**Kick-off: heat-shielded tracked firefighting robot**

Our customer is a contractor that runs fire protection for refineries and tank farms. Its crews cannot get close enough to a burning process unit to cool it. They need a radio-controlled tracked vehicle that carries a water cannon in and drags its own hoses. We expect to build 60 a year.

**What it has to do**
- Keep working for 30 minutes in surroundings at 1000 °C.
- Deliver at least 60 L/s with 10 bar at the hose inlets, as a straight jet or a wide spray.
- Aim the straight jet 25° to each side, and from 10° below level to 65° above. It must not tip at full flow.
- Drive at 1.3 m/s or more, pull 3 kN of hose drag on level ground, and climb a 20° ramp with slack hoses.
- Run 4 hours between charges on a normal call: short drives, then long spells standing and spraying.

**What it has to fit**
- Two 80 mm fire hoses with KD80 claw couplings, 126 mm across the claws.
- A parking space 1750 mm long; overall width no more than 1100 mm.
- A lifting and trailer limit of 800 kg.
- The customer's 51.2 V charging equipment.

**Conditions**
- Outdoors, wet, and under its own spray: IP65.
- If it dies inside, it is dragged out backwards with 6.4 kN, shared by two points.
- Crews make it ready for the next call without taking it apart. Deeper repairs go to the customer's depot, which has a hoist and ordinary tools.

Processes and suppliers are open. Where two of these targets pull against each other, show us the conflict instead of quietly dropping one.

---

**What the jet, the hoses and the fire ask**

At 10 bar water leaves a nozzle at √(2 × 10⁶/1000) = 44.7 m/s. I size the nozzle for 80 L/s, because the pipework will take its share of the pressure. The reaction is then 80 × 44.7 = 3.6 kN. Hose drag of 3 kN plus about 5 % rolling resistance asks 3.5 kN from the tracks, and the ramp asks about the same. The fire decides the rest: steel may get hot, but motors, batteries and rubber seals may not.

**Running gear in the fire, motors and batteries behind felt**

Tracks, wheels and springs stay outside. Rubber band tracks would burn through, so each track is a stainless roller chain of 50.8 mm pitch with a cast steel shoe on every link. A rubber pad under each shoe may char away, and the steel then runs on.

The hull is 700 mm wide between two 140 mm tracks, under a deck 1100 mm wide. Inside it, two 20 mm layers of ceramic-fibre felt surround a stainless inner box with the electrics. At 0.2 W/mK the felt passes 0.2 × 945/0.04 = 4.7 kW/m², or about 14 kW over the box's 3 m². A third layer would still pass over 9 kW, and there are only 6 mm between motors and wall. I keep two layers and add a cold store with six 2.9-litre ice packs. Melting and warming to 55 °C takes up 17.4 kg × 565 kJ/kg = 9.8 MJ.

**Keeping a 3.6 kN jet from tipping it**

A cannon on the roof, about 1.2 m up, is the simple layout. Its level jet would tip the robot about the rear wheels with 3.6 × 1.2 = 4.3 kN m. I estimate 938 kg with water aboard and a centre of mass 437 mm ahead of those wheels, which holds only 4.0 kN m. So the pitch axis goes down to 785 mm, and the moment falls to 2.8 kN m. The cold store and a 15 mm bow plate put weight in the nose.

At 15° below level the jet also lifts the front, and the margin drops to about 1.1 once the springs have settled. An inclinometer therefore lets the controller throttle the water, and shut it off if the hull pitches by more than 3°. The valve takes 9 s to shut, too late for a tip, so a flow meter must let the controller cap the jet at 60 L/s, for a margin of 1.1 × (80/60)² = 2.0. No change I call for is in the model below yet; flow cap, heat shield, springs and bushes, weight, recovery, width and track pads hold up its release.

**A turret that opens**

A cannon left in the open would cook its seals whenever no water flows. It stands upright in a lined turret instead, and comes out when a lid and a front door have opened. The door weighs about 18 kg and needs 18 × 9.81 × 0.29 = 51 N m. Its 1500 N actuator has a lever of 73 mm when shut, which gives 110 N m. Two such actuators lift the lid, and either one alone gives about 300 N m against roughly 25.

**A hot hull round a cold box**

Stainless steel grows by 0.9 % over 500 K, or 12 mm over the hull's length. The inner box stands on six ceramic standoffs and slides on four ties. The deck is held at the rear and has slots under its other screws. The hole for the cannon's neck lies 6 mm behind the slew axis, because the hot hull carries it forward.

**Torque through the wall**

Each side has a 48 V servo gear motor of 276 N m at 106 rpm, with a spring brake. At 103 rpm a 17-tooth sprocket turns that into 1.49 m/s and 276/0.138 = 2.0 kN a side. The 45 mm shaft runs in two 6209 bearings in a water-jacketed housing, inboard of a mica heat break. At the motor's 550 N m peak the track pulls 4.0 kN at 118 mm from the outer bearing, which is 53 MPa of bending.

**Wheels and springs without oil or rubber**

Eight arms swing on bronze bushes, and stacks of nickel-alloy disc springs push them down. A wheel carries 1.15 kN standing and about 3.4 kN at the rear under the lowest jet. The rear stacks are nested in threes, the others in pairs. Rubbing between the discs damps them.

**Water, and two axes that the jet does not turn**

Two inlets with check valves feed a header, a DN80 ball valve and 88.9 × 4 pipe. The nozzle's ring is 10 mm wide on a mean diameter of 57 mm, 1800 mm². A sleeve that slides 28 mm changes spray to jet.

The jet's line crosses both axes, so the jet loads the drives only through errors: 10 mm off centre makes 36 N m. The barrel's weight and the seals' friction come on top. A self-locking worm motor of 25 N m through a 4:1 spur pair gives 95 N m at 12°/s. The level jet also tilts the slew bearing with 3.6 kN × 0.207 m = 745 N m, so each swivel has a crossed roller bearing.

**Sixty a year**

No press tool pays at this number. Most metal pieces are 304 sheet, laser-cut and folded with an inside radius of 1.5 thicknesses, then welded. Round pieces are turned, and swivel seal bores are finished after welding. The track shoes are the exception: 124 a robot is 7440 a year, enough for a wax die, so they are investment-cast with 3.5 mm walls and tapered horns. Their pads are moulded. Felt is cut flat.

I buy gear motors, valves, actuators, bearings, track chain, batteries and electronics.

**Leads, build order and service**

Cables run above a tray in the inner box and reach the turret through eight plugs on the well cover. The cannon's leads twist along its axes. Coolant passes pump, electronics cooler, shaft housings and turret cooler, then returns to the store.

The hull is welded and lined first. Then come inner box, drives, waterway, batteries and tray, followed by running gear, deck, cannon and turret. Between calls, a panel under the rear hatch gives access to charging socket, main switch and two chiller couplings.

**Check against the brief**

- *30 minutes at 1000 °C:* missed. 14 kW for 30 minutes is 25 MJ against 9.8 MJ in the store, before the turret's share. 304 also scales above about 900 °C. Microporous board and a heat-resistant grade are the next step. Outside, the Inconel 718 springs slacken above about 600 °C, and phosphor bronze starts to melt below 1000 °C: the springs need lagging, the bushes and the struts' bronze glands a heat-resistant alloy, and the hot strength of arms, posts and shafts must be worked out. Spraying opens the turret to the fire, so its motors, actuators and leads need shields of their own.
- *800 kg:* missed, at an estimated 920 kg. At 800 kg the lowest full jet would tip it once the springs have settled. About 120 kg must come out, starting with the hull's sides and sparing the bow, which holds the nose down, and the balance be recalculated; until then it stays off 800 kg gear.
- *60 L/s at 10 bar:* to be tested. The nozzle alone passes 80; bends and valves cost pressure.
- *Aim:* the axes cover it, with 30° each way and −15° to +75°. At 30° left and 15° down the jet would strike the open door's actuator and its horn, so the controller must keep out of that corner; at the 25° and 10° asked for it passes close, which is to be tested. The wide spray clears the robot only from 5° to 55°.
- *No tipping:* margin 1.4 level and 1.1 at the lowest aim on firm level ground; to be tested.
- *Speed:* met, at 1.49 m/s against 1.3.
- *3 kN of hose drag:* the drives give 4.0 kN against the 3.5 needed. Grip on wet ground is to be tested, above all once the pads have burnt.
- *20° ramp:* enough torque; grip to be tested. High kerbs may need a run-up.
- *4 hours:* 5.1 kWh allows 1.28 kW on average; to be tested. Full hose drag empties it in under an hour.
- *Size:* length met. It parks at 1.50 m, or 1.57 m with worn tracks tensioned, of the 1.75 m allowed. The width is exactly 1100 mm as drawn, which leaves nothing for paint and folding errors, so it is to be checked on the first unit. Skirts, nose and transom must come in 2 mm a side, giving 1096 mm. With the hose flap open it reaches 1.70 m, and 1.77 m on worn tracks. The open door adds about 0.44 m in front.
- *KD80 hoses and 51.2 V:* met for the hoses, with two couplings 126 mm across the claws and 224 mm between centres. The packs match the charger's 51.2 V, but their charging branch is fused at 30 A; the customer has yet to tell us the charger's current and plug.
- *IP65:* to be tested.
- *6.4 kN recovery:* missed when hot; cold, to be tested. The brackets see 107 MPa cold, but the 4 mm transom may yield beside its bolts. At 1000 °C 304 breaks near 50 MPa, so the eyes must move onto the hull's sides: even thinned to 5 mm, a strip 50 mm wide sees only 3200/(5 × 50) = 13 MPa. The spring brakes also stay locked until 24 V reaches a socket under the hatch. A reserve battery with its own radio switch, both able to stand more heat than the drives, must lift them from afar, once the rope is taut.
- *Ready without dismantling:* met for charging, chilling and draining. Changing a battery means lifting off turret, cannon and deck, and burnt track pads must be bonded on anew; both are depot jobs. The pads must clip on, for crews to change.

design.py (build123d, millimetres) builds the pieces and their assembly, and ends with product, the parts list, where each made piece names the folder of its shop programs. Its other words: bodies: what moves as one, the first standing still; joins: how the copies of a body hold; joints: a tree, each at 0 in the pose drawn; stops: copies that meet at the end of a range; loops: pins that close a linkage; couples: gears, screws, belts and cables; followers: pushed along until they touch; rolls: how it runs on the floor; springs: their two ends; cables: drawn only; order: each copy with the way it comes from, and how far; show: about six seconds of the product at work; along: threaded on before the wire is fixed; bends: pressed aside as the other moves; yearly: how many are made in a year; spec: the ratings, loads, sizes and flows of such a product; drives: what moves each axis; tools: tool points with their payload. Part 1 of 6:

FILE: design.py
"""Heat-shielded tracked firefighting robot. x to its right, y forward from the hull's rear wall, z up from the floor."""

from math import acos, asin, atan2, ceil, cos, degrees, dist, hypot, pi, radians, sin, sqrt, tan

from build123d import *


SIDES = (1, -1)  # right, left
UP = (Align.CENTER, Align.CENTER, Align.MIN)
DOWN = (Align.CENTER, Align.CENTER, Align.MAX)
CUT = Mode.SUBTRACT
EDGE = 0.5  # chamfer on turned edges
RUN = 0.1  # play of dry bearings, taken off the shaft
GRIP = 0.08  # interference of pressed bushes
PITCH_OF = {3: 0.5, 4: 0.7, 5: 0.8, 6: 1, 8: 1.25, 10: 1.5, 12: 1.75, 16: 2}  # ISO 261, coarse
CLEAR = {3: 3.4, 4: 4.5, 5: 5.5, 6: 6.6, 8: 9, 10: 11, 12: 13.5, 16: 18}  # ISO 273


# ---------------------------------------------------------------- plane geometry
def polar(start, length, angle):
    return start[0] + length * cos(radians(angle)), start[1] + length * sin(radians(angle))


def heading(a, b):
    return degrees(atan2(b[1] - a[1], b[0] - a[0]))


def knee(a, first, b, second):
    """Where a bar from a and a bar from b meet, left of the line from a to b."""
    span = dist(a, b)
    return polar(a, first, heading(a, b) + degrees(acos((first**2 + span**2 - second**2) / (2 * first * span))))


def ring_of(diameter, count, start=0):
    return [polar((0, 0), diameter / 2, start + 360 * k / count) for k in range(count)]


def grid_of(xs, ys):
    return [(x, y) for x in xs for y in ys]


def both(size):
    return size, -size


def mirrored(half):
    """A whole outline from its right half."""
    return [*half, *[(-x, y) for x, y in reversed(half) if x]]


def inset(line, depth):
    """The line that runs at this depth to the right of the given one."""
    ways = [heading(a, b) for a, b in zip(line, line[1:])]
    out = []
    for point, before, after in zip(line, [ways[0], *ways], [*ways, ways[-1]]):
        half = ((after - before + 180) % 360 - 180) / 2
        out.append(polar(point, depth / cos(radians(half)), before + half - 90))
    return out


def level(a, b, height):
    """The point of the line through a and b at this height."""
    return a[0] + (b[0] - a[0]) * (height - a[1]) / (b[1] - a[1]), height


# ---------------------------------------------------------------- sketches
def outline(points, radius=0):
    """A face with these corners."""
    area = sum(a[0] * b[1] - b[0] * a[1] for a, b in zip(points, [*points[1:], points[0]]))
    with BuildSketch(mode=Mode.PRIVATE) as sketch:
        Polygon(*(points if area > 0 else points[::-1]), align=None)
        if radius:
            fillet(sketch.vertices(), radius)
    return sketch.sketch


def window(x0, x1, y0, y1, radius=0):
    return outline([(x0, y0), (x1, y0), (x1, y1), (x0, y1)], radius)


def web(*bosses):
    """The outline drawn taut round bosses (x, y, radius), listed anticlockwise; radius 0 is a corner."""
    pairs = list(zip(bosses, [*bosses[1:], bosses[0]]))
    normals = [heading(a, b) - degrees(acos((a[2] - b[2]) / dist(a[:2], b[:2]))) for a, b in pairs]
    with BuildSketch(mode=Mode.PRIVATE) as sketch:
        with BuildLine():
            for (a, b), normal, following in zip(pairs, normals, [*normals[1:], normals[0]]):
                Line(polar(a, a[2], normal), polar(b, b[2], normal))
                if b[2]:
                    ThreePointArc(*[polar(b, b[2], normal + (following - normal) % 360 * k / 2) for k in range(3)])
        make_face()
    return sketch.sketch


def folded(line, thickness):
    """Section of a folded sheet: metal to the right of the line, inside radius 1.5 thicknesses."""
    inner, ways = 1.5 * thickness, [heading(a, b) for a, b in zip(line, line[1:])]
    back = inset(line, thickness)
    with BuildSketch(mode=Mode.PRIVATE) as sketch:
        add(outline([*line, *back[::-1]]))
        for k in range(1, len(line) - 1):
            right = (ways[k] - ways[k - 1]) % 360 > 180
            for corner, radius in ((line[k], inner + thickness * right), (back[k], inner + thickness * (not right))):
                fillet(sketch.vertices().sort_by_distance((*corner, 0))[0], radius)
    return sketch.sketch


def stepped(start, *steps, bore=False, edge=EDGE):
    """A turned contour as (diameter, z) from steps of (diameter, length); edges that stand out are chamfered."""
    points, z, way = [], start, -1 if bore else 1
    for k, (d, length) in enumerate(steps):
        first, last = (not 0 <= n < len(steps) or way * (d - steps[n][0]) > 7 * edge for n in (k - 1, k + 1))
        points += [(d - way * 2 * edge, z), (d, z + edge)] if first else [(d, z)]
        z += length
        points += [(d, z - edge), (d - way * 2 * edge, z)] if last else [(d, z)]
    return points


def half_section(outside, inside=None):
    inside = inside or [(0, outside[0][1]), (0, outside[-1][1])]
    return outline([(d / 2, z) for d, z in [*outside, *inside[::-1]]])


def blind_depth(size, thread):
    """Full-diameter depth of the tap drill under a blind thread."""
    return thread + 3 * PITCH_OF[size]


def tapped(size, thread):
    """A blind tapped hole, down from z = 0, with its core hole and drill point."""
    core, depth = (size - PITCH_OF[size]) / 2, blind_depth(size, thread)
    with BuildPart(mode=Mode.PRIVATE) as hole:
        with BuildSketch(Plane.XZ):
            add(outline([(0, 0), (size / 2, 0), (size / 2, -thread), (core, -thread), (core, -depth), (0, -depth - core / tan(radians(59)))]))
        revolve(axis=Axis.Z)
    return hole.part


# ---------------------------------------------------------------- places
def outward(side, x, point, turn=0):
    """At (y, z) on the right or left, z pointing away from the middle, x turned up from forward."""
    return Plane((side * x, *point), x_dir=(0, *polar((0, 0), 1, turn)), z_dir=(side, 0, 0)).location


def upright(side, x, thickness, point=(0, 0), turn=0):
    """A plate drawn in (y, z), its inner face x from the middle."""
    return outward(1, x if side > 0 else -x - thickness, point, turn)


def slope(a, b):
    """The plane across the robot through two (y, z): x to the right, y from a to b."""
    return Plane((0, *a), x_dir=(1, 0, 0), z_dir=(0, *polar((0, 0), 1, heading(a, b) + 90)))


def facing_back(y):
    """The plane at y for sketches in (x, z); its normal points to the rear."""
    return Plane.XZ.offset(-y)


def placed(piece, places):
    return [place * piece for place in places]


# ================================================================ sizes
# Hull
HULL_X, SIDE_T, BELLY_T = 350, 8, 4
HOLD_X = HULL_X - SIDE_T
FLOOR_Z, DECK_Z, SKIN = 150, 662, 2
HULL_TOP = DECK_Z - SKIN
NOSE_LINE = [(1180, DECK_Z), (1212, 600), (1315, 570), (1318, 474)]
NOSE_FALL = heading(*NOSE_LINE[1:3])
BOW_Y, RIM_GAP, RIM_SEAL_T = 1295, 6.5, 10  # the hull's rim follows the deck, with a seal squeezed between
RIM_LINE = inset([(0, DECK_Z), *NOSE_LINE[:3]], SKIN + RIM_GAP)
BOW_TOP = level(*[point[::-1] for point in RIM_LINE[2:]], BOW_Y)[0]
CHIN, TOE = (BOW_Y, 240), (1040, FLOOR_Z)
HULL_LINE = [(BOW_Y, BOW_TOP), CHIN, TOE, (0, FLOOR_Z), RIM_LINE[0]]
HULL_BROW = RIM_LINE[1:3]
BOW_T = 15  # bow and glacis take the blows
BOW_LINE = inset(HULL_LINE[:3], BELLY_T - BOW_T)
BOW_FACE = BOW_LINE[0][0]
RAIL_W, RAIL_T, RAIL_Y = 24, 12, (10, 1100)
DECK_SCREW_X, DECK_SCREW_Y, DECK_WASHER_T = 362, (38, 224, 410), 3
TURRET_SCREW_Y, NOSE_SCREW, NOSE_RAIL_S = (570, 730, 890, 1060), (410, 66), (8, 84)
GROWTH, DECK_SLOT_W = 0.009, 16  # of stainless steel over 500 K; the slots under the deck's washers
PORTS, REAR_PORT = grid_of((-95, 95, -205, 205, 0), (319,)), (-272, 262)  # cameras, lamps and radar look out under the open door; rear camera
PORT_D, PORT_THREAD, PORT_PROUD, PORT_L, PORT_BORE, PANE_D, PANE_T, PANE_Z = 58, 48, 6, 24, 36, 46, 6, 3
PORT_THREAD_L, PORT_RING_L, PORT_UNIT, GRAPHITE_T = 15, 10, (34, 24), 1.5
SPONGE_T, WELL_SPONGE_T = 3, 6  # flat gaskets, squeezed by a third
DRAINS = grid_of(both(300), (163,))
OUTLET, WATER_DRAIN = (865, 520), (0, 245)  # leak water leaves through the sides; the waterway empties between the inlets
FITTING_M, FITTING_TAIL, TAIL_WAY = 16, 62, 40
DOUBLER_W, DOUBLER_T, DOUBLER_RUN = 46, 10, 30  # one strip inside the wall, from the belly over each pivot post and on past its strut post
REAR_DOUBLER_W, REAR_DOUBLER_T, DOUBLER_POCKET_W = 60, 15, 76  # the rear struts push twice as hard; the lining clears strips and welds
HOSE_LUG_X, HOSE_LUG = 265, (-22, 182)

# Heat shield and inner box
BOARD_T, LAYERS = 20, (0, 1)
LINING_T = BOARD_T * len(LAYERS)
LINED_X = HOLD_X - LINING_T
TUB_X, TUB_T, TUB_TOP, TUB_BOW_TOP, TUB_STEP_Y = 299, 3, 618, 518, 1124
SILL_Y, BREAK_T, TIES, TIE_D = TUB_STEP_Y + 2, 6, [(930, 458), (70, 370)], 30
TIE_SLEEVE_D, TIE_FLOAT, TIE_SLIDE = 16, 7, (-2, 12)  # the box slides on its ties and on the bearing jackets, so the hull may grow by 900 K round it
CABIN_X = TUB_X - TUB_T
SHIM_T = 2  # the box goes in with this play a side; laminated shims are peeled to what is left
_, TUB_CHIN, TUB_TOE, TUB_HEEL, _ = inset(HULL_LINE, BELLY_T + LINING_T)
TUB_LINE = [(TUB_CHIN[0], TUB_BOW_TOP), TUB_CHIN, TUB_TOE, TUB_HEEL, (TUB_HEEL[0], TUB_TOP)]
CABIN_Z = TUB_HEEL[1] + SKIN
STANDOFFS, STANDOFF_D = grid_of(both(268), (120, 560, 980)), 40
ANGLE, ANGLE_T, LEDGE_Z, LEDGE_Y = 30, 5, 430, (542, 1200)
LEDGE_SCREW_X = CABIN_X - 20
BRIDGE_T, BRIDGE_W, BRIDGE_H = 5, 260, 70
TRAY_T, TRAY_X, TRAY_Y, STEM_X, STEM_Y = 6, 293, (540, 730), 150, 50
TRAY_Z = LEDGE_Z + TRAY_T
TRAY_SCREW_Y, BRIDGE_SCREW_Y, STEM_SCREWS = (556, 718), (765, 865, 965), grid_of(both(100), (STEM_Y + 13,))
TRAY_SCREWS = grid_of(both(LEDGE_SCREW_X), TRAY_SCREW_Y) + STEM_SCREWS

# Tracks: 2 inch conveyor chain with a cast shoe and a road pad on each pitch; the sprocket's teeth stand between the rod ends, outboard of the pads
TRACK_X, TRACK_W, PITCH, LINKS = 465, 140, 50.8, 62
ROD_D, PLATE_H, PLATE_T, LANE, LANE_W = 15.88, 16, 4, 60, 12
TREAD, PIN_Z, FIRST_PIN_Y = PLATE_H / 2, 20, 226
SHOE_L, SOLE_L, SHOE_W, SHOE_T, TREAD_W, SHOE_WALL = 30, 35, 106, 3.5, 84, 3.5
HORN_Y, HORN_T, HORN_H, HORN_TIP, HORN_WINDOW = 29, 4, 18, 19, (13, 12)
PAD_L, PAD_SOLE, PAD_W, PAD_LIP = 43, 30, SHOE_W, 3

# Sprockets and their shafts
SPROCKET, TEETH, RING_T, TIP_R, TOOTH_R = (178, 398), 17, 10, 151, 12
PITCH_R = PITCH / 2 / sin(pi / TEETH)
ROOT_R = PITCH_R - ROD_D / 2 - RUN
RING_X = (TRACK_X - LANE - RING_T / 2, TRACK_X + LANE - RING_T / 2)
DRUM_D, PILOT_D, PILOT_L, DRUM_L, DRUM_FLANGE = 110, 70, 9, 2 * LANE - RING_T, 16
RING_SCREWS, RING_WINDOWS, RING_WINDOW_D, COVER_SCREWS = ring_of(90, 6, 30), ring_of(156, 6), 56, ring_of(218, 6, 30)
COVER_D, COVER_BRIM, COVER_CROWN, COVER_H, COVER_T = 236, 200, 172, 14, 1.2
SHAFT_D, STUB_D, COLLAR_D, SHAFT_X, SHAFT_END = 45, 40, 55, 174, 527
SEAL_LAND, SHAFT_NECK_D, LAGGING_D, DRUM_SEAT_X = 9, 50, 57.5, 450  # the hot drum touches only the shaft's far end
BEARING_D, BEARING_W, BEARING_X = 85, 19, (277, 337)  # 6209, behind the heat break
HOUSING_D, HOUSING_BORE, HOUSING_X, HOUSING_END, HOUSING_SCREWS = 133.4, 77, 264, 367, ring_of(106, 6, 30)
JACKET_D, JACKET_WALL, JACKET_BACK, JACKET_STUB_X = 139.7, 3, 2, 279  # coolant flows round each bearing housing
HOOD_D, HOOD_WALL, HOOD_END, HOOD_FLANGE_T, HOOD_BORE = 177.8, 4, 377, 8, 80
DRUM_KEY, STUB_KEY = (14, 9, 70, 489), (12, 8, 70, 220)  # DIN 6885: width, height, length, middle
GEARBOX, GEARBOX_X, ADAPTOR_T, MOTOR, MOTOR_RISE, MOTOR_L, BRAKE_L, ENCODER_L = 140, 160, 8, 130, 55, 280, 55, 30

# Wheels and suspension
WHEEL_D, WHEEL_W, WHEEL_DISH, WHEEL_WEB, WHEEL_HOLES, WHEEL_HOLE_D = 150, 54, 7, 10, ring_of(98, 8, 10), 24
WHEEL_Z = PIN_Z + TREAD + WHEEL_D / 2
HUB_D, HUB_FLANGE_D, HUB_FLANGE_T, HUB_SCREWS, ROLLER_D = 50, 70, 8, ring_of(59, 6), 84
CAP_D, CAP_L, CAP_T = 40, 19, 3
AXLE_D, AXLE_SHOULDER, RACE_SLEEVE_D, WHEEL_BUSH_D, WHEEL_BUSH_L, PACKING_D, PACKING_L = 25, 34, 30, 38, 40, 40, 6
HUB_SEAT = WHEEL_W / 2 - WHEEL_DISH
WHEEL_BUSH_Z = HUB_SEAT + 2 - WHEEL_BUSH_L  # the bush stands 2 out of the hub and centres the cap
HUB_X = TRACK_X + WHEEL_BUSH_Z
ARM_X, ARM_T, ARM_REACH, ARM_DROP, PIVOT_D, BUSH_D, BUSH_COLLAR = 415, 15, 103, 95, 28, 33, 2
BOSS_D, BOSS_SPIGOT, BOSS_L = 54, 40, 45  # inboard of each arm
PIVOT_ROOT_D, PIVOT_INNER_D, INNER_BUSH_D, PIVOT_STEP = 50, 40, 45, 7
END_PLAY, WASHER_T, PIVOT_WASHER_T, LOCK_WASHER_T = 0.2, 2.5, 3, 1
PIVOTS = [(y, WHEEL_Z + ARM_DROP) for y in (350, 634, 901, 964)]
TRAILS = (-1, -1, -1, 1)  # three arms trail, the front one leads
LEVER, REAR_LEVER, STRUT_LEANS = (68, 16), (46, 40), (60, 90, 90, 90)
WHEELS = [(y + way * ARM_REACH, WHEEL_Z) for (y, _), way in zip(PIVOTS, TRAILS)]
STRUT_FEET = [(y + way * reach, z + rise) for (y, z), way, (reach, rise) in zip(PIVOTS, TRAILS, (REAR_LEVER, LEVER, LEVER, LEVER))]
STRUT_L, STRUT_STROKE, EYE_D, EYE_BUSH_D, EYE_T, TANG_D, TANG_L = 176, 15, 20, 24, 16, 38, 19
STRUT_HEADS = [polar(foot, STRUT_L, lean) for foot, lean in zip(STRUT_FEET, STRUT_LEANS)]
CAN_D, CAN_BORE, CAN_MOUTH, GLAND_THREAD, GLAND_L, FINE_PITCH = 64, 56.5, 45, 58, 12, 1.5
CUP_D, CUP_BORE, SPRING_SEAT, SPRING_L = 50, 46, 25, 121
DISC_D, DISC_BORE, GUIDE_D, GUIDE_L, GUIDE_FLANGE = 45, 22.4, 22, 42, 2  # DIN 2093 B 45 disc springs
REBOUND, MESH_L = 3, 10  # free stroke down from the standing height; a wire-mesh cushion ends the stroke each way
IDLER, ROLLERS = (1245, 303), [(1085, 478), (694, 493)]
SPIGOT_D, POST_D, STUD_D, END_THREAD = 24, 44, 34, (10, 22)
BED_T, SLIDE_T, SLIDE_H, JACK_L, JACK_T = 15, 20, 80, 110, 12
SLIDE_TRAVEL = (-2, 72)  # a new chain is taut at 9, one worn by 3 % at 72
SLIDE_X, BED_H = HULL_X + BED_T + SLIDE_T, SLIDE_H + 0.6
SLIDE_Y, SLIDE_SCREWS, JACK_Y, GUIDE_Y = (-245, 30), grid_of((-105, -150), (-16,)), -250, (-170, 40)  # from the idler's axis


def wrapped(pin, course, wheels, way, count):
    """Pins of a taut chain that runs on from a pin round wheels (y, z, radius); way 1 is anticlockwise."""
    pins = []
    for _ in range(count):
        tangents = [heading(pin, w) - way * degrees(asin(min(1, (w[2] + TREAD) / dist(pin, w[:2])))) for w in wheels]
        course += way * min((way * (tangent - course) + 1) % 360 - 1 for tangent in tangents)
        pins.append(pin := polar(pin, PITCH, course))
    return pins


def straight(start, end, count):
    return [polar(start, k * PITCH, heading(start, end)) for k in range(1, count + 1)]


def track_pins():
    """All pins of one track, anticlockwise from the right; the slack hangs ahead of the sprocket."""
    first, wheel, roller, sprocket = (FIRST_PIN_Y, PIN_Z), WHEEL_D / 2, ROLLER_D / 2, (*SPROCKET, PITCH_R - TREAD)
    ahead = wrapped(first, 0, [(*WHEELS[3], wheel), (*IDLER, wheel), *[(*r, roller) for r in ROLLERS], sprocket], 1, 40)
    behind = wrapped(first, 180, [(*WHEELS[0], wheel), sprocket], -1, 1)
    seat = knee(behind[-1], 6 * PITCH, SPROCKET, PITCH_R)
    behind += straight(behind[-1], seat, 6) + [polar(SPROCKET, PITCH_R, heading(SPROCKET, seat) - k * 360 / TEETH) for k in range(1, 7)]
    sag = knee(ahead[-1], 4 * PITCH, behind[-1], 5 * PITCH)
    return [first, *ahead, *straight(ahead[-1], sag, 4), *straight(sag, behind[-1], 4), *behind[::-1]], heading(SPROCKET, seat)


PINS, SPROCKET_TURN = track_pins()
SPANS = list(zip(PINS, [*PINS[1:], PINS[0]]))

# Deck
DECK_X, DECK_TOP_X, SHOULDER_Z, TRANSOM_T = 550, 522, NOSE_LINE[1][1], 4
SKIRT_HEM = [(1235, 295), (767, 349), (657, 433), (0, 557)]
WELL_X, WELL_Y, REBATE, WELL_THREAD = 278, (544, 1102), 10, (4, 7.2)  # the opening under the turret
WELL_RIM, COVER_Z = REBATE + 7, DECK_Z + 2 * SKIN
WELL_ENDS = WELL_Y[0] - WELL_RIM, WELL_Y[1] + WELL_RIM
WELL_SCREW_X, WELL_SCREW_Y = (-145, 0, 145), [WELL_ENDS[0] + k * (WELL_ENDS[1] - WELL_ENDS[0]) / 4 for k in range(5)]
GLAND_H, GLAND_M = 22, 12
TURRET_PLUGS = {name: (-255 + 12 * k, 1000 - 34 * k) for k, name in enumerate(("left lid", "right lid", "sight", "nozzle", "pitch", "door", "stop", "turret fan"))}
PLUG_Z, PLUG_H, PLUG_D, SOCKET_L = 6, 26, 17, 14
BULKHEADS, NUT_WAY = [(165, 707), (165, 623), (0, 570)], 34  # coolant in and out, sprinkler water
TURRET_COOLER, COOLER_Y = (248, 110, 66), 665
COOLER_STUDS = grid_of(both(90), [COOLER_Y + y for y in both(TURRET_COOLER[1] / 2 + 10)])
HUMP_X, HUMP_LINE = 335, [(0, 718), (140, 742), (325, 742), (325, DECK_Z)]
HUMP_Z, HUMP_Y = HUMP_LINE[1][1], HUMP_LINE[2][0]
MANHOLE_X, MANHOLE_Y = 165, (30, 285)
HATCH_X, HATCH_LINE = 200, [(-8, 664), (-14, 724), (200, 768), (305, 768), (305, 745)]
HATCH_HINGE, HATCH_LUG_X, HATCH_OPEN = (338, 752), 110, 137
HANDLE_D, HANDLE_W = 20, 350
LOCK_S = 82
TOW_X, TOW_T, TOW_EYE = 425, 10, (-24, 627)
RIB_L, RIB_T, TOW_BOLT, TOW_BRACKET_T = 300, 5, (420, 574), 12
PROBES, AERIALS, ROD_SHANK = grid_of(both(262), (172,)), grid_of(both(262), (268,)), 14
ROD_STEM = 130  # mineral-insulated, down through both linings to its lead
PANEL_X, PANEL_Y, PANEL_T, PANEL_LAP = 158, (46, 278), 6, 22
PANEL_Z = DECK_Z + SKIN
PANEL_SCREWS = grid_of(both(PANEL_X - 11), (PANEL_Y[0] + 11, PANEL_Y[1] - 11))
CONTROLS, CONTROL_D, CONTROL_L = grid_of((-85, 0, 85), (125, 210)), 22, 32  # IEC 60947-5-1 panel holes
LUG_T, LUG_R, LUG_GAP, HINGE_D = 8, 12, 1, 10  # hinges turn on ISO 7379 shoulder screws
HINGE_BORE = HINGE_D + 0.3

# Turret, lid and front door
TURRET_X, ROOF_X, CREASE_Z, ROOF_Z = 434, 422, 983, 1140
BACK_LINE = [(452, DECK_Z), (452, 728), (573, CREASE_Z), (786, ROOF_Z), (1030, ROOF_Z)]
FRONT_FOOT = (1176, DECK_Z)
FRONT, FRONT_L = slope(FRONT_FOOT, BACK_LINE[-1]), dist(FRONT_FOOT, BACK_LINE[-1])
WALL_LINE = [(ROOF_X, ROOF_Z), (TURRET_X, CREASE_Z), (TURRET_X, DECK_Z)]
FOOT_X, FOOT_T, FOOT_Y, FOOT_TONGUE = 344, 5, (530, 1160), (315, 640)
MOUTH_X, SILL, THRESHOLD_T, NOTCH_X, NOTCH_Y = 340, 13, 12, 170, 890
POD_Z = 824
POD_LINE = [(TURRET_X, POD_Z), (497, POD_Z), (518, DECK_Z + 0.3)]
POD_REAR, POD_FRONT = [(486, DECK_Z), (540, POD_Z)], [(1172, DECK_Z), (1098, POD_Z)]
STOP_BUTTONS = grid_of(both(325), (697,))
LID_HINGE, LID_TILT, LID_RANGE = (765, 1158), 5, (-9, 44)
LID_HALF = [(403, -197), (468, -63), (468, 290), (440, 340)]
LID_UNDER, LID_H, PAN_T, LID_ROD_D, LID_FOOT_X = 22, 45, 3, 12, 316
LID_ROD_BORE = LID_ROD_D + 0.3
LID_VENT_Y, VENT_D, FOOT_PLATE_S, FOOT_PLATE_T, RIVET_D, RIVET_HOLE = 49, 6, 32, 4, 4, 4.3
LID = Pos(0, *LID_HINGE) * Rot(LID_TILT, 0, 0)
LID_POSTS, LID_POST_D = [*grid_of((-380, 0, 380), (-165, 310)), *grid_of(both(435), (70,))], 14
LINK_X, LINK_TIP, LINK_ROOTS, LINK_BAR = 366, (232, -66), (140, 228), 12
LINK_PIN = polar(LID_HINGE, hypot(*LINK_TIP), heading((0, 0), LINK_TIP) + LID_TILT)
LIFT_FOOT, SLOT_X, SLOT_Y = (985, 700), (330, 384), (895, 1022)
SEAL_T, SEAL_W, BRUSH_T = 5, 24, 0.8
POCKET_X, POCKET_Y, ROD_WAY = 334, 918, (21, 958)  # a lined pocket under each slot keeps the link on the hot side
SPRINKLERS, PLUG_PLAY, PLUG_S, SCREW_PLUG_D = grid_of(both(240), (845,)), 3, (130, 253), 44
DOOR_X, DOOR_S, DOOR_H, DOOR_PAN_T, DOOR_HINGE, DOOR_OPEN = 370, (4, 492), 42, 1.5, (1232, 625), 125
DOOR_GAP = SEAL_T - 1 + DOOR_PAN_T
DOOR_PIN, DOOR_POST, DOOR_HORN_X = (1093, 722), (620, 800), 322
RAM_D, RAM_TUBE, RAM_DEAD, LIFT_STROKE, DOOR_STROKE = 18, 33, 105, 225, 350
LIFT_REACH = 40  # a longer rod keeps the lid actuator's wiper under the pocket

# Inlet box and hose flap
BOX_X, BOX_Y, BOX_Z, BOX_T = 235, -74, (178, 420), 4
FLAP_HINGE, FLAP_X, FLAP_Y, FLAP_Z = (-55, 445), BOX_X + LUG_GAP, (-350, -84), (466, 538)
FLAP_HEEL = (-25, 430)
STAY_PIN, STAY_HEAD, STAY_STROKE, STAY_BOSS_L = (-212, 499), (-33, 518), 66, 12
HOOK_X, HOOK_HOLE, HOOK_RIVETS = FLAP_X + BOX_T, (STAY_PIN[0], 450), grid_of((-234, -190), (480, 508))
CATCH = polar(FLAP_HINGE, dist(FLAP_HINGE, HOOK_HOLE), heading(FLAP_HINGE, HOOK_HOLE) + 90)  # a sprung ball, where the shut hook's hole lies
CATCH_D, CATCH_L, BALL_D, BALL_OUT, BALL_BITE = 16, 24, 10, 3.5, 1.5
CATCH_X = HOOK_X + BALL_BITE - BALL_OUT
STAY_X = HOOK_X + LUG_T + STAY_BOSS_L + LUG_GAP + LUG_T / 2
STAY_NECK, STAY_TUBE, STAY_D, STAY_ROD_D = 22, 128, 20, 15
INLETS, COUPLING_D, BEZEL_D, DRAIN_BEZEL, SPARE_PORT = [(x, 300) for x in both(112)], 126, 156, (74, 40), (197, 380)

# Waterway, DN80, and monitor
PIPE_D, PIPE_WALL, ELBOW_R, PIPE_Z = 88.9, 4, 76, INLETS[0][1]
PIPE_BORE = PIPE_D - 2 * PIPE_WALL
G3, G3_PITCH, G3_L, INLET_Y = 87.88, 2.309, 24, -44  # ISO 228 G 3
HEADER_D, HEADER_X, HEADER_Y, HEADER_GAP = 114.3, 175, 330, 29
CHECK_FLANGE, CHECK_SEAT, CHECK_L, CHECK_BORE, VANE_T, VANE_X = 3, 8, 48, 76, 2, 3
MONITOR_Y, SLEW_Z, SWIVEL_L, SLEW_L, NECK_FLANGE_T, NECK_STUB = 865, 526, 108, 162, 13, 8
NECK_Z = SLEW_Z + SLEW_L
NECK_SCREWS = [polar((0, 0), 58, way * angle) for angle in (62, 109, 156) for way in SIDES]  # clear of the elbow
# The pitch axis lies low and far forward, so that the weight holds the jet's reaction over the rear wheels
PITCH_Y, PITCH_Z = MONITOR_Y + 2 * ELBOW_R, NECK_Z + NECK_FLANGE_T + NECK_STUB + ELBOW_R
STOWED, AIM = 90, (-15, 75)  # the nozzle's elevation, stowed and at work
HEAD_D, NECK_FLANGE_D, NECK_HOLE, UPSTAND_D, UPSTAND_H = 138, 164, 164, 198, 15
NECK_WAY = (0, MONITOR_Y - round(GROWTH * (MONITOR_Y - SPROCKET[0])))  # behind the slew axis: the hot hull carries the well cover forward round the cold monitor
INLET_COLLAR_L, INLET_SEAL_D, INLET_SEAL_W, INLET_SEAL_H, PIPE_WAY = 10, 114.3, 9.5, 16, PIPE_D + 8.1
INLET_LAGGING = 182, 102, -BOX_Y - BOARD_T - INLET_COLLAR_L  # round each coupling, from the collar to the panel; it also keeps the packing in
FLANGE, FLANGE_T, FLANGE_BOLTS, GASKET_D = (220, 230), 15, grid_of(both(88), both(93)), 128
FOOT_Z, RISER_Z, GASKET_T = LEDGE_Z + BRIDGE_T, PIPE_Z + ELBOW_R, BRIDGE_T + 1
MAIN_VALVE_Y, MAIN_VALVE_L, VALVE_BALL_D, VALVE_BORE = 492, 184, 124, 78
BRANCH, BRANCH_D, VALVE_Y, VALVE_L, BRANCH_THREAD_L = (-120, PIPE_Z), 20, 400, 66, 14  # the sprinklers are fed ahead of the main valve
SUMP = (HEADER_Y, PIPE_Z - 45)  # the waterway's lowest point
NOSE_D, RACE_BORE, RACE_D, RACE_W, RACE_Z, SWIVEL_D = 86, 90, 130, 16, 44, 160  # crossed roller bearing RB9016
WELD_END, SWIVEL_NECK, NOSE_Z, SEAT_Z = 12, 32, 14, 33
CLAMP_Z, CLAMP_T, CLAMP_SCREWS = RACE_Z + RACE_W, 8, ring_of(145, 8, -45)[:7]  # none under the return bend
MODULE, GEAR_TEETH, PINION_TEETH, GEAR_W, GEAR_Z, GEAR_BORE, BACKLASH = 2.5, 80, 20, 16, 70, 100, 0.15
GEAR_SCREWS, CENTRES = ring_of(122, 6), MODULE * (GEAR_TEETH + PINION_TEETH) / 2
WORM_SHAFT, WORM_SCREWS = 14, [(CENTRES + x, y) for x, y in grid_of((0, 30), both(36))]
NOZZLE_D, NOZZLE_L, THROAT_D, FLARE, CONE, BAFFLE_LIFT, STEM_D, SPIDER_Z, SPIDER_T = 88, 112, 66, 12, 30, 20, 12, 30, 15
SLEEVE_D, SLEEVE_Z, SLEEVE_L, SLEEVE_TRAVEL, WET_PLAY = 100, 18, 96, 28, 0.3
BAND_Z, BAND_W, BAND_T = (49, 103), 5.6, 1.5
YOKE_Z, YOKE_T, YOKE_REACH, TAB_Z, SIGHT_Y = 8, 6, 66, 30, -82
SIGHT_SCREWS = grid_of(both(20), (SIGHT_Y,))

# Supply, cold store and electronics
BATTERY, BATTERY_X, BATTERY_Y = (150, 416, 225), 188, 775
BAR_W, BAR_T, STRAP_W, CUSHION_T = 30, 12, 50, 3
BAY_PLAY, BUFFER_T = 3.5, 4  # a rubber strip lines each bay
BAR_Y = [BATTERY_Y + way * (BATTERY[1] / 2 + BAY_PLAY + BAR_W / 2) for way in SIDES]
STRAP_SCREW = BATTERY[1] / 2 + 18
TANK_X, TANK_Y, TANK_Z, TANK_T, TANK_STAY_D = 260, (1002, 1192), (258, 510), 4, 28  # in the bow, where its weight works against the jet
EAR_L, EAR_SCREW_Y = 120, [sum(TANK_Y) / 2 + y for y in both(40)]
TANK_STUBS, STUB_HOLE, STUB_H, VESSEL_AT = [(125, 1040), (235, 1040), (-215, 1040), (200, 1040)], 16, 20, (-60, 1065)
COLD_PACK, PACK_X = (78, 178, 238), [way * x for x in (56, 136, 216) for way in SIDES]
BILGE_AT, BILGE_H = (80, 680), 96  # on the inner box's floor
TRAY_WAYS, GROMMET_D, LEAD_HOLE = [*grid_of(both(78), (580,)), (-56, 500), (14, 262), (BRANCH[0], 520), BILGE_AT], 38, 24
LEAK_AT, LEAK_D, LEAK_H = (-90, 500), 36, 18  # on the inner box's floor
UNIT_T = 2
UNITS = {  # middle, then width, length and height of each cased unit on the tray
    "right driver": ((195, 637), (140, 130, 60)), "left driver": ((-195, 637), (140, 130, 60)),
    "pump": ((-80, 670), (64, 90, 70)), "contactor": ((0, 660), (60, 70, 72)), "tilt": ((-70, 265), (44, 36, 24)),
    "fuse": ((52, 145), (40, 90, 36)), "branch": ((108, 145), (36, 80, 30)),  # both under the service panel
    "precharge": ((0, 560), (50, 44, 34)), "cooler": ((-82, 385), (124, 124, 70)), "converter": ((88, 470), (110, 130, 45)), "radio": ((92, 305), (100, 130, 35)),
}
PCB, PCB_T, PCB_AT, PCB_LIFT = (150, 110), 1.6, (-66, 165), 10
PCB_HOLES = grid_of(both(PCB[0] / 2 - 5), both(PCB[1] / 2 - 5)) + grid_of((0,), both(PCB[1] / 2 - 5))
SOCKETS = {  # keyed plugs on the control board, from its middle
    **{name: (x, -40) for name, x in (("left lid", -54), ("door", -35), ("slew", -16), ("nozzle", 16), ("pitch", 35), ("right lid", 54))},
    **{name: (x, -24) for name, x in (("stop", -63), ("left driver", -45), ("pump", -26), ("contactor", 0), ("precharge", 11), ("right driver", 25))},
    **{name: (x, 44) for name, x in (("fan", -54), ("left lamp", -42), ("valve", -30), ("radar", -15), ("right lamp", 14), ("radio", 53), ("turret fan", 26), ("bilge", 38))},
    "supply": (65, -15), "leak": (-67, 0), "tilt": (-66, 25), "main valve": (65, -29),
}


def unit_screws(*names):
    return [(UNITS[name][0][0], UNITS[name][0][1] + y) for name in names for y in both(UNITS[name][1][1] / 2 + 7)]


# ================================================================ shared forms
def plate(shape, thickness, *holes):
    """A flat piece; holes are (diameter, places)."""
    with BuildPart() as piece:
        with BuildSketch():
            add(shape)
            for diameter, places in holes:
                with Locations(*places):
                    Circle(diameter / 2, mode=CUT)
        extrude(amount=thickness)
    return piece.part


def disc(diameter):
    with BuildSketch(mode=Mode.PRIVATE) as sketch:
        Circle(diameter / 2)
    return sketch.sketch


def turned(outside, inside=None):
    """A round piece from its outer and inner contours (diameter, z)."""
    with BuildPart() as piece:
        with BuildSketch(Plane.XZ):
            add(half_section(outside, inside))
        revolve(axis=Axis.Z)
    return piece.part


def tube(outer, bore, length):
    return plate(disc(outer), length, (bore, [(0, 0)]))


def tapped_post(outside, size=END_THREAD[0], thread=END_THREAD[1]):
    """A turned post with a blind thread in its upper end."""
    with BuildPart() as post:
        add(turned(outside))
        with Locations((0, 0, outside[-1][1])):
            add(tapped(size, thread), mode=CUT)
    return post.part


def tray(width, length, height):
    """A folded tray with four flanges and relieved corners; its floor lies on z = 0."""
    corner = 2.5 * SKIN
    with BuildPart() as piece:
        for plane, across, along in ((Plane.XZ, width, length), (Plane.YZ, length, width)):
            with BuildSketch(plane):
                add(folded([(across / 2, height), (across / 2, 0), (-across / 2, 0), (-across / 2, height)], SKIN))
            extrude(amount=along / 2 - corner - 1, both=True)
    return piece.part


def angle_bar(length, *holes):
    """Equal angle along z, its corner on the axis; holes (diameter, x, z) run through the leg on y = 0."""
    with BuildPart() as bar:
        with BuildSketch():
            add(outline([(0, 0), (ANGLE, 0), (ANGLE, ANGLE_T), (ANGLE_T, ANGLE_T), (ANGLE_T, ANGLE), (0, ANGLE)]))
        extrude(amount=length)
        for diameter, x, z in holes:
            with Locations(Location((x, 0, z), (90, 0, 0))):
                Hole(diameter / 2)
    return bar.part


def tapped_plate(shape, thickness, thread, places):
    """A flat piece with blind threads in its upper face."""
    with BuildPart() as piece:
        add(plate(shape, thickness))
        with Locations((0, 0, thickness)), Locations(*places):
            add(tapped(*thread), mode=CUT)
    return piece.part


def lug(pin, hole, *root):
    """A hinge lug: a boss round the pin, and the corners of its root, anticlockwise."""
    return plate(web((*pin, LUG_R), *[(*corner, 0) for corner in root]), LUG_T, (hole, [pin]))


# ================================================================ hull
def make_hull_side():
    return plate(outline(HULL_LINE + HULL_BROW, 4), SIDE_T, (HOOD_D + 0.4, [SPROCKET]), (SPIGOT_D + 0.4, PIVOTS + STRUT_HEADS + ROLLERS + TIES), (FITTING_M, [OUTLET]))


def make_shaft_hood():
    """Welded through the hull's side; the bearing housing hangs inside it on the heat break."""
    return tube(HOOD_D, HOOD_D - 2 * HOOD_WALL, HOOD_END - HOLD_X)


def make_hood_flange():
    return plate(disc(HOOD_D - HOOD_WALL), HOOD_FLANGE_T, (HOOD_BORE, [(0, 0)]), (CLEAR[10], HOUSING_SCREWS))


def make_skin_fitting(wall, body):
    """Screwed in from outside; its hose tail reaches through the lining."""
    tip = -wall - FITTING_TAIL
    with BuildPart() as fitting:
        add(turned(stepped(tip, (12, FITTING_TAIL), (FITTING_M, wall), (22, body)), [(8, tip), (8, body)]))
        add(hexagon(24, 0, 8))
        Hole(4)
    return fitting.part


def past_strut_post(k, run=0):
    """From the pivot of station k: the point that lies this far beyond its strut post."""
    return polar((0, 0), dist(PIVOTS[k], STRUT_HEADS[k]) + run, heading(PIVOTS[k], STRUT_HEADS[k]))


def doubler_outline(k, width):
    """About the pivot of station k; its foot stands on the belly."""
    half, foot = width / 2, FLOOR_Z + BELLY_T - PIVOTS[k][1]
    return web((0, 0, half), (*past_strut_post(k, DOUBLER_RUN), half)) + window(-half, half, foot, 0)


def doubler(k, width, thickness):
    return plate(doubler_outline(k, width), thickness, (SPIGOT_D + 0.4, [(0, 0), past_strut_post(k)]))


def make_post_doubler():
    return doubler(1, DOUBLER_W, DOUBLER_T)


def make_rear_post_doubler():
    return doubler(0, REAR_DOUBLER_W, REAR_DOUBLER_T)


def make_deck_seal():
    """An endless frame on the hull's rim."""
    rim = inset([*RIM_LINE[:3], polar(HULL_LINE[0], SIDE_T / 2, NOSE_FALL)], (RIM_SEAL_T - RIM_GAP) / 2)
    with BuildPart() as seal:
        with BuildSketch(Plane.YZ):
            add(outline([*rim, *inset(rim, -RIM_SEAL_T)[::-1]]))
        extrude(amount=HULL_X, both=True)
        with BuildSketch():
            add(window(-HOLD_X, HOLD_X, SIDE_T, BOW_FACE - BOW_T))
        extrude(amount=DECK_Z, mode=CUT)
    return seal.part


INLET_COLLAR = stepped(0, (128, INLET_COLLAR_L)), stepped(0, (INLET_SEAL_D, INLET_COLLAR_L), bore=True)


def make_inlet_collar():
    return turned(*INLET_COLLAR)


def make_inlet_seal():
    """A packing ring, squeezed between pipe and collar; its springy core lets the pipe lie off centre."""
    middle = (PIPE_D + INLET_SEAL_D) / 2
    return tube(middle + INLET_SEAL_H, middle - INLET_SEAL_H, INLET_SEAL_W)


def make_hull_belly():
    return plate(window(-HOLD_X, HOLD_X, BELLY_T, inset(BOW_LINE, BOW_T)[-1][0]), BELLY_T)


def make_hull_bow():
    with BuildPart() as bow:
        with BuildSketch(Plane.YZ):
            add(folded(BOW_LINE, BOW_T))
        extrude(amount=HOLD_X, both=True)
        with BuildSketch(facing_back(BOW_FACE)):
            with Locations(*PORTS):
                Circle(PORT_D / 2 + 0.2)
        extrude(amount=BOW_T, mode=CUT)
    return bow.part


def make_hull_rear_plate():
    return plate(window(-HOLD_X, HOLD_X, FLOOR_Z, HULL_TOP - RIM_GAP), BELLY_T, (PIPE_WAY, INLETS), (PORT_D + 0.4, [REAR_PORT]), (8, DRAINS), (CLEAR[FITTING_M], [WATER_DRAIN]))


def make_deck_rail():
    return plate(window(-RAIL_W / 2, RAIL_W / 2, *RAIL_Y), RAIL_T, (8, grid_of((0,), DECK_SCREW_Y + TURRET_SCREW_Y)))


def make_nose_rail():
    """Carries the door's hinge, and holds the folded nose down on the bow's seal."""
    (x, s), (start, end) = NOSE_SCREW, NOSE_RAIL_S
    return plate(web((HULL_X, start, 0), (DOOR_X + 20, start, 0), (x, s, end - s), (HULL_X, end, 0)), RAIL_T, (8, [NOSE_SCREW]))


WINDOW_SLEEVE = (  # from its inner end; it holds only the pane, and the camera behind it sits in the cooled box
    stepped(0, (PORT_D, PORT_L - PORT_PROUD), (PORT_D + 10, PORT_PROUD)),
    stepped(0, (PORT_BORE, PANE_Z), (PORT_THREAD - FINE_PITCH, PORT_L - PANE_Z - PORT_THREAD_L), (PORT_THREAD, PORT_THREAD_L), bore=True),
)


def make_window_sleeve():
    return turned(*WINDOW_SLEEVE)


def make_window_ring():
    with BuildPart() as ring:
        add(tube(PORT_THREAD, PORT_BORE + 2, PORT_RING_L))
        with Locations((0, 0, PORT_RING_L)):
            Box(2 * PORT_THREAD, 3, 2, align=DOWN, mode=CUT)
    return ring.part


def make_towing_bracket():
    """Leads the towing eye's pull from the transom into the hull's side."""
    x, z = TOW_BOLT
    return plate(outline([(HULL_X, z - 15), (x + 15, z - 15), (x + 15, z + 15), (HULL_X, z + 72)]), TOW_BRACKET_T, (10, [TOW_BOLT]))


def make_hose_lug():
    y, z = HOSE_LUG
    return plate(web((y, z, 18), (0, z - 22, 0), (0, z + 30, 0)), TOW_T, (16, [HOSE_LUG]))


def journal(start, body, seat, diameter, length, spigot=(SPIGOT_D, SIDE_T), root=0):
    """A post from the face at start: its spigot, any thicker root, its body up to a seat, and the journal there."""
    return stepped(-spigot[1], spigot, *[(POST_D, root)] * bool(root), (body, seat - END_PLAY - start - root), (diameter - RUN, length + 2 * END_PLAY))


def axle(start, spigot_length, root=0):
    """The journal is a little shorter than the hardened sleeve that its screw clamps on it."""
    return journal(start, AXLE_SHOULDER, HUB_X, AXLE_D + RUN / 2, WHEEL_BUSH_L - 0.4, (SPIGOT_D, spigot_length), root)


POST_ROOT = 72
PIVOT_POST = stepped(-SIDE_T - DOUBLER_T, (SPIGOT_D, SIDE_T + DOUBLER_T), (PIVOT_ROOT_D, ARM_X - BOSS_L - BUSH_COLLAR - END_PLAY - HULL_X),
                     (PIVOT_INNER_D - RUN, END_PLAY + BUSH_COLLAR + BOSS_L - PIVOT_STEP), (PIVOT_D - RUN, PIVOT_STEP + ARM_T + BUSH_COLLAR + END_PLAY))
STRUT_POST = journal(HULL_X, STUD_D, TRACK_X - EYE_T / 2, EYE_D, EYE_T, (SPIGOT_D, SIDE_T + DOUBLER_T), POST_ROOT)
ROLLER_POST, IDLER_POST, STUB_AXLE = axle(HULL_X, SIDE_T), axle(SLIDE_X, SLIDE_T - 2, POST_ROOT / 2), axle(ARM_X + ARM_T, ARM_T)
STRUT_STUD = journal(ARM_X + ARM_T, STUD_D, TRACK_X - EYE_T / 2, EYE_D, EYE_T, (EYE_D, ARM_T))
TIE_POST = stepped(-SIDE_T, (SPIGOT_D, SIDE_T), (TIE_D, HOLD_X - TUB_X - SHIM_T - BREAK_T))


def make_tie_post():
    return tapped_post(TIE_POST)


def make_pivot_post():
    return tapped_post(PIVOT_POST)


def make_strut_post():
    return tapped_post(STRUT_POST)


def make_roller_post():
    return tapped_post(ROLLER_POST)


def make_idler_post():
    return tapped_post(IDLER_POST)


def make_stub_axle():
    return tapped_post(STUB_AXLE)


def make_strut_stud():
    return tapped_post(STRUT_STUD)


def make_idler_bed():
    return plate(window(JACK_Y, GUIDE_Y[1], -BED_H / 2, BED_H / 2), BED_T, (12, SLIDE_SCREWS))


def make_slide_guide():
    """One above and one below the slide; they take the idler's blows."""
    return plate(window(0, BED_T + SLIDE_T - 4, *GUIDE_Y), DOUBLER_T)


def make_idler_slide():
    front, rear = (y - travel for (y, _), travel in zip(SLIDE_SCREWS, SLIDE_TRAVEL))
    with BuildPart() as slide:
        with BuildSketch():
            add(window(*SLIDE_Y, -SLIDE_H / 2, SLIDE_H / 2, 6))
            Circle(SPIGOT_D / 2 + 0.2, mode=CUT)
            with Locations(((front + rear) / 2, SLIDE_SCREWS[0][1])):
                SlotCenterToCenter(front - rear, CLEAR[12] + 1, mode=CUT)
        extrude(amount=SLIDE_T)
    return slide.part


def make_tensioner_block():
    return plate(window(0, BED_T + SLIDE_T + 5, -25, 25), JACK_T, (10, [(BED_T + SLIDE_T / 2, 0)]))


# ================================================================ heat shield: ceramic-fibre felt boards, two layers, cemented on
def side_lining(*pockets):
    edge = outline(inset(HULL_LINE, BELLY_T) + HULL_BROW, 24)
    return plate(edge - pockets if pockets else edge, BOARD_T, (JACKET_D + 1, [SPROCKET]), (TIE_D + 1, TIES), (FITTING_M, [OUTLET]))


def make_side_lining():
    return side_lining()


def make_outer_side_lining():
    return side_lining(*[Pos(*pivot) * doubler_outline(k, DOUBLER_POCKET_W) for k, pivot in enumerate(PIVOTS)])


def make_floor_lining():
    return plate(window(-LINED_X, LINED_X, BELLY_T, TUB_TOE[0]), BOARD_T, (STANDOFF_D + 1, STANDOFFS))


def make_glacis_lining():
    return plate(window(-LINED_X, LINED_X, 8, 8 + dist(TUB_TOE, TUB_CHIN)), BOARD_T)


def make_bow_lining():
    return plate(window(-LINED_X, LINED_X, TUB_CHIN[1] + 1, BOW_TOP), BOARD_T, (PORT_D + 1, PORTS))


def make_rear_lining():
    (x, z), half = REAR_PORT, PORT_D / 2 + 1
    return plate(window(-LINED_X, LINED_X, TUB_HEEL[1], HULL_TOP - RIM_GAP) - window(-HULL_X, x + half, z - half, z + half, 25), BOARD_T, (PIPE_D + 1.1, INLETS), (FITTING_M, [WATER_DRAIN]))


def make_nose_lining():
    return plate(window(-LINED_X, LINED_X, SILL_Y, TUB_CHIN[0]), BOARD_T)


def make_sill_lining():
    return plate(window(-LINED_X, LINED_X, TUB_BOW_TOP + LINING_T, HULL_TOP), BOARD_T)


LEAD_WAYS = PROBES + AERIALS


def panel_opening(more=0):
    lap = PANEL_LAP - more
    return window(lap - PANEL_X, PANEL_X - lap, PANEL_Y[0] + lap, PANEL_Y[1] - lap, 10 + more)


def make_deck_lining():
    return plate(window(-LINED_X, LINED_X, TUB_HEEL[0], WELL_Y[0] - RAIL_W) - panel_opening(), BOARD_T, (LEAD_HOLE, LEAD_WAYS))


# ================================================================ inner box
def make_inner_box_side():
    edge, (y, z) = [*TUB_LINE, (TUB_STEP_Y, TUB_TOP), (TUB_STEP_Y, TUB_BOW_TOP)], TIES[0]
    slot = web(*[(y + slide, z, TIE_SLEEVE_D / 2 + 0.2) for slide in TIE_SLIDE])
    return plate(outline(edge, 2) - slot, TUB_T, (JACKET_D + 0.5, [SPROCKET]), (TIE_SLEEVE_D + 5, TIES[1:]), (TAIL_WAY, [OUTLET]))

def make_inner_box_belly():
    with BuildPart() as belly:
        with BuildSketch(Plane.YZ):
            add(folded(TUB_LINE, SKIN))
        extrude(amount=CABIN_X, both=True)
        with BuildSketch(facing_back(TUB_CHIN[0])):
            with Locations(*PORTS):
                Circle(CONTROL_D / 2 + 0.2)
        extrude(amount=SKIN, mode=CUT)
        with BuildSketch(facing_back(TUB_HEEL[0] + SKIN)):
            with Locations(*INLETS):
                Circle(PIPE_WAY / 2)
            with Locations(REAR_PORT, WATER_DRAIN):
                Circle(CONTROL_D / 2 + 0.2)
        extrude(amount=SKIN, mode=CUT)
    return belly.part


def make_ledge():
    return plate(window(CABIN_X - BAR_W, CABIN_X, *LEDGE_Y), BAR_T, (8, grid_of((LEDGE_SCREW_X,), TRAY_SCREW_Y + BRIDGE_SCREW_Y)), (6, grid_of((LEDGE_SCREW_X,), EAR_SCREW_Y)))


def make_tray_rest():
    wall = TUB_HEEL[0] + SKIN
    return plate(window(BAR_W - STEM_X, STEM_X - BAR_W, wall, wall + BAR_W), BAR_T, (8, STEM_SCREWS))


def make_battery_bar():
    """A cross bar with a bay for the end of each battery."""
    bays = [window(x - BATTERY[0] / 2 - BAY_PLAY, x + BATTERY[0] / 2 + BAY_PLAY, -2 * BAR_W, -BAR_W / 2, 3) for x in both(BATTERY_X)]
    return plate(window(-CABIN_X + 10, CABIN_X - 10, -1.5 * BAR_W, BAR_W / 2) - bays, BAR_T, (8, grid_of(both(BATTERY_X), (BATTERY_Y + STRAP_SCREW - BAR_Y[0],))))


def make_battery_buffer():
    x, y = BATTERY[0] / 2 + BAY_PLAY, BATTERY[1] / 2 + BAY_PLAY
    return plate(window(-x, x, y - BAR_W, y, 3) - window(BUFFER_T - x, x - BUFFER_T, 0, y - BUFFER_T), BAR_T)


def make_battery_strap():
    y, top, foot = BATTERY[1] / 2 + SKIN + 3, BATTERY[2] + CUSHION_T - 0.5 + SKIN, BAR_T + SKIN
    with BuildPart() as strap:
        with BuildSketch(Plane.YZ):
            add(folded([(-y - 26, foot), (-y, foot), (-y, top), (y, top), (y, foot), (y + 26, foot)], SKIN))
        extrude(amount=STRAP_W / 2, both=True)
        with Locations(*grid_of((0,), both(STRAP_SCREW))):
            Hole(CLEAR[8] / 2)
    return strap.part


def make_battery_pad():
    return plate(window(-STRAP_W / 2, STRAP_W / 2, 10 - BATTERY[1] / 2, BATTERY[1] / 2 - 10), CUSHION_T)


def make_monitor_bridge():
    with BuildPart() as bridge:
        with BuildSketch(Plane.YZ):
            add(folded([(BRIDGE_W / 2, BRIDGE_H), (BRIDGE_W / 2, 0), (-BRIDGE_W / 2, 0), (-BRIDGE_W / 2, BRIDGE_H)], BRIDGE_T))
        extrude(amount=TRAY_X, both=True)
        Hole(GASKET_D / 2 + 0.2)
        with Locations(*FLANGE_BOLTS):
            Hole(CLEAR[16] / 2)
        with Locations(*grid_of(both(LEDGE_SCREW_X), [y - MONITOR_Y for y in BRIDGE_SCREW_Y])):
            Hole(CLEAR[8] / 2)
    return bridge.part


def make_rear_tray():
    edge = outline(mirrored([(STEM_X, STEM_Y), (STEM_X, TRAY_Y[0]), (TRAY_X, TRAY_Y[0]), (TRAY_X, TRAY_Y[1])]), 4)
    posts = [(PCB_AT[0] + x, PCB_AT[1] + y) for x, y in PCB_HOLES]
    return plate(edge, TRAY_T, (CLEAR[8], TRAY_SCREWS), (4, unit_screws(*UNITS)), (3, posts), (GROMMET_D, TRAY_WAYS))


def make_control_board():
    return plate(window(-PCB[0] / 2, PCB[0] / 2, -PCB[1] / 2, PCB[1] / 2), PCB_T, (3.2, PCB_HOLES))


# ================================================================ cold store
def tank_half(way):
    """A long wall with the floor or the roof; a tube stays the two walls."""
    (y0, y1), (z0, z1) = TANK_Y[::way], TANK_Z[::way]
    with BuildPart() as half:
        with BuildSketch(Plane.YZ):
            add(folded([(y1, z1), (y1, z0), (y0 + way * TANK_T, z0)], TANK_T))
        extrude(amount=TANK_X - TANK_T, both=True)
        with Locations(Location((0, y1, sum(TANK_Z) / 2), (90, 0, 0))):
            Hole(TANK_STAY_D / 2 + 0.2)
    return half.part


def make_tank_shell():
    return tank_half(1)


def make_tank_top():
    with BuildPart() as top:
        add(tank_half(-1))
        with Locations((0, 0, TANK_Z[1])), Locations(*TANK_STUBS, VESSEL_AT):
            Hole(STUB_HOLE / 2 + 0.2, TANK_T)
    return top.part


def make_tank_end():
    return plate(window(*TANK_Y, *TANK_Z), TANK_T)


def make_tank_stay():
    return tube(TANK_STAY_D, TANK_STAY_D - 2 * SKIN, TANK_Y[1] - TANK_Y[0])


def make_vessel_boss():
    return tube(40, 16, BAR_T)


def make_expansion_vessel():
    with BuildPart() as vessel:
        add(turned([(16, 1 - BAR_T), (16, 0), (22, 0), (22, 8), (70, 10), (90, 22), (90, 66), (70, 78), (18, 80), (18, 92)]))
        add(hexagon(24, 0, 8))
    return vessel.part


EAR_HOLES = [(CLEAR[6], LEDGE_SCREW_X - TANK_X, y + (EAR_L - sum(TANK_Y)) / 2) for y in EAR_SCREW_Y]
HOSE_STUB = stepped(-SKIN, (STUB_HOLE, SKIN), (22, 4), (12, STUB_H - 4)), [(8, -SKIN), (8, STUB_H)]
STUB_GROOVE = (11, 8, STUB_H - 4)  # the hose's ear clamp sits behind the bead


def make_hose_stub():
    with BuildPart() as nipple:
        add(turned(*HOSE_STUB))
        add(groove(*STUB_GROOVE), mode=CUT)
    return nipple.part


def make_cold_pack():
    with BuildPart() as pack:
        Box(*COLD_PACK, align=UP)
        fillet(pack.edges(), 16)
    return pack.part


def make_tank_ear():
    return angle_bar(EAR_L, *EAR_HOLES)


# ================================================================ tracks
def make_track_chain():
    outer = LANE - LANE_W / 2 - PLATE_T
    inner = outer - PLATE_T - 0.2
    with BuildPart() as chain:
        with Locations(*PINS):
            Cylinder(ROD_D / 2, TRACK_W)
        for first, start in enumerate((inner, outer)):
            with BuildSketch(Plane.XY.offset(start), Plane.XY.offset(-start - PLATE_T)):
                with Locations(*[Location(polar(a, PITCH / 2, heading(a, b)), heading(a, b)) for a, b in SPANS[first::2]]):
                    RectangleRounded(PITCH + PLATE_H + 2, PLATE_H, PLATE_H / 2 - 1)
            extrude(amount=PLATE_T)
    return chain.part


HORN_WINDOW_Z = TREAD + HORN_WINDOW[1] / 2 + 1.5
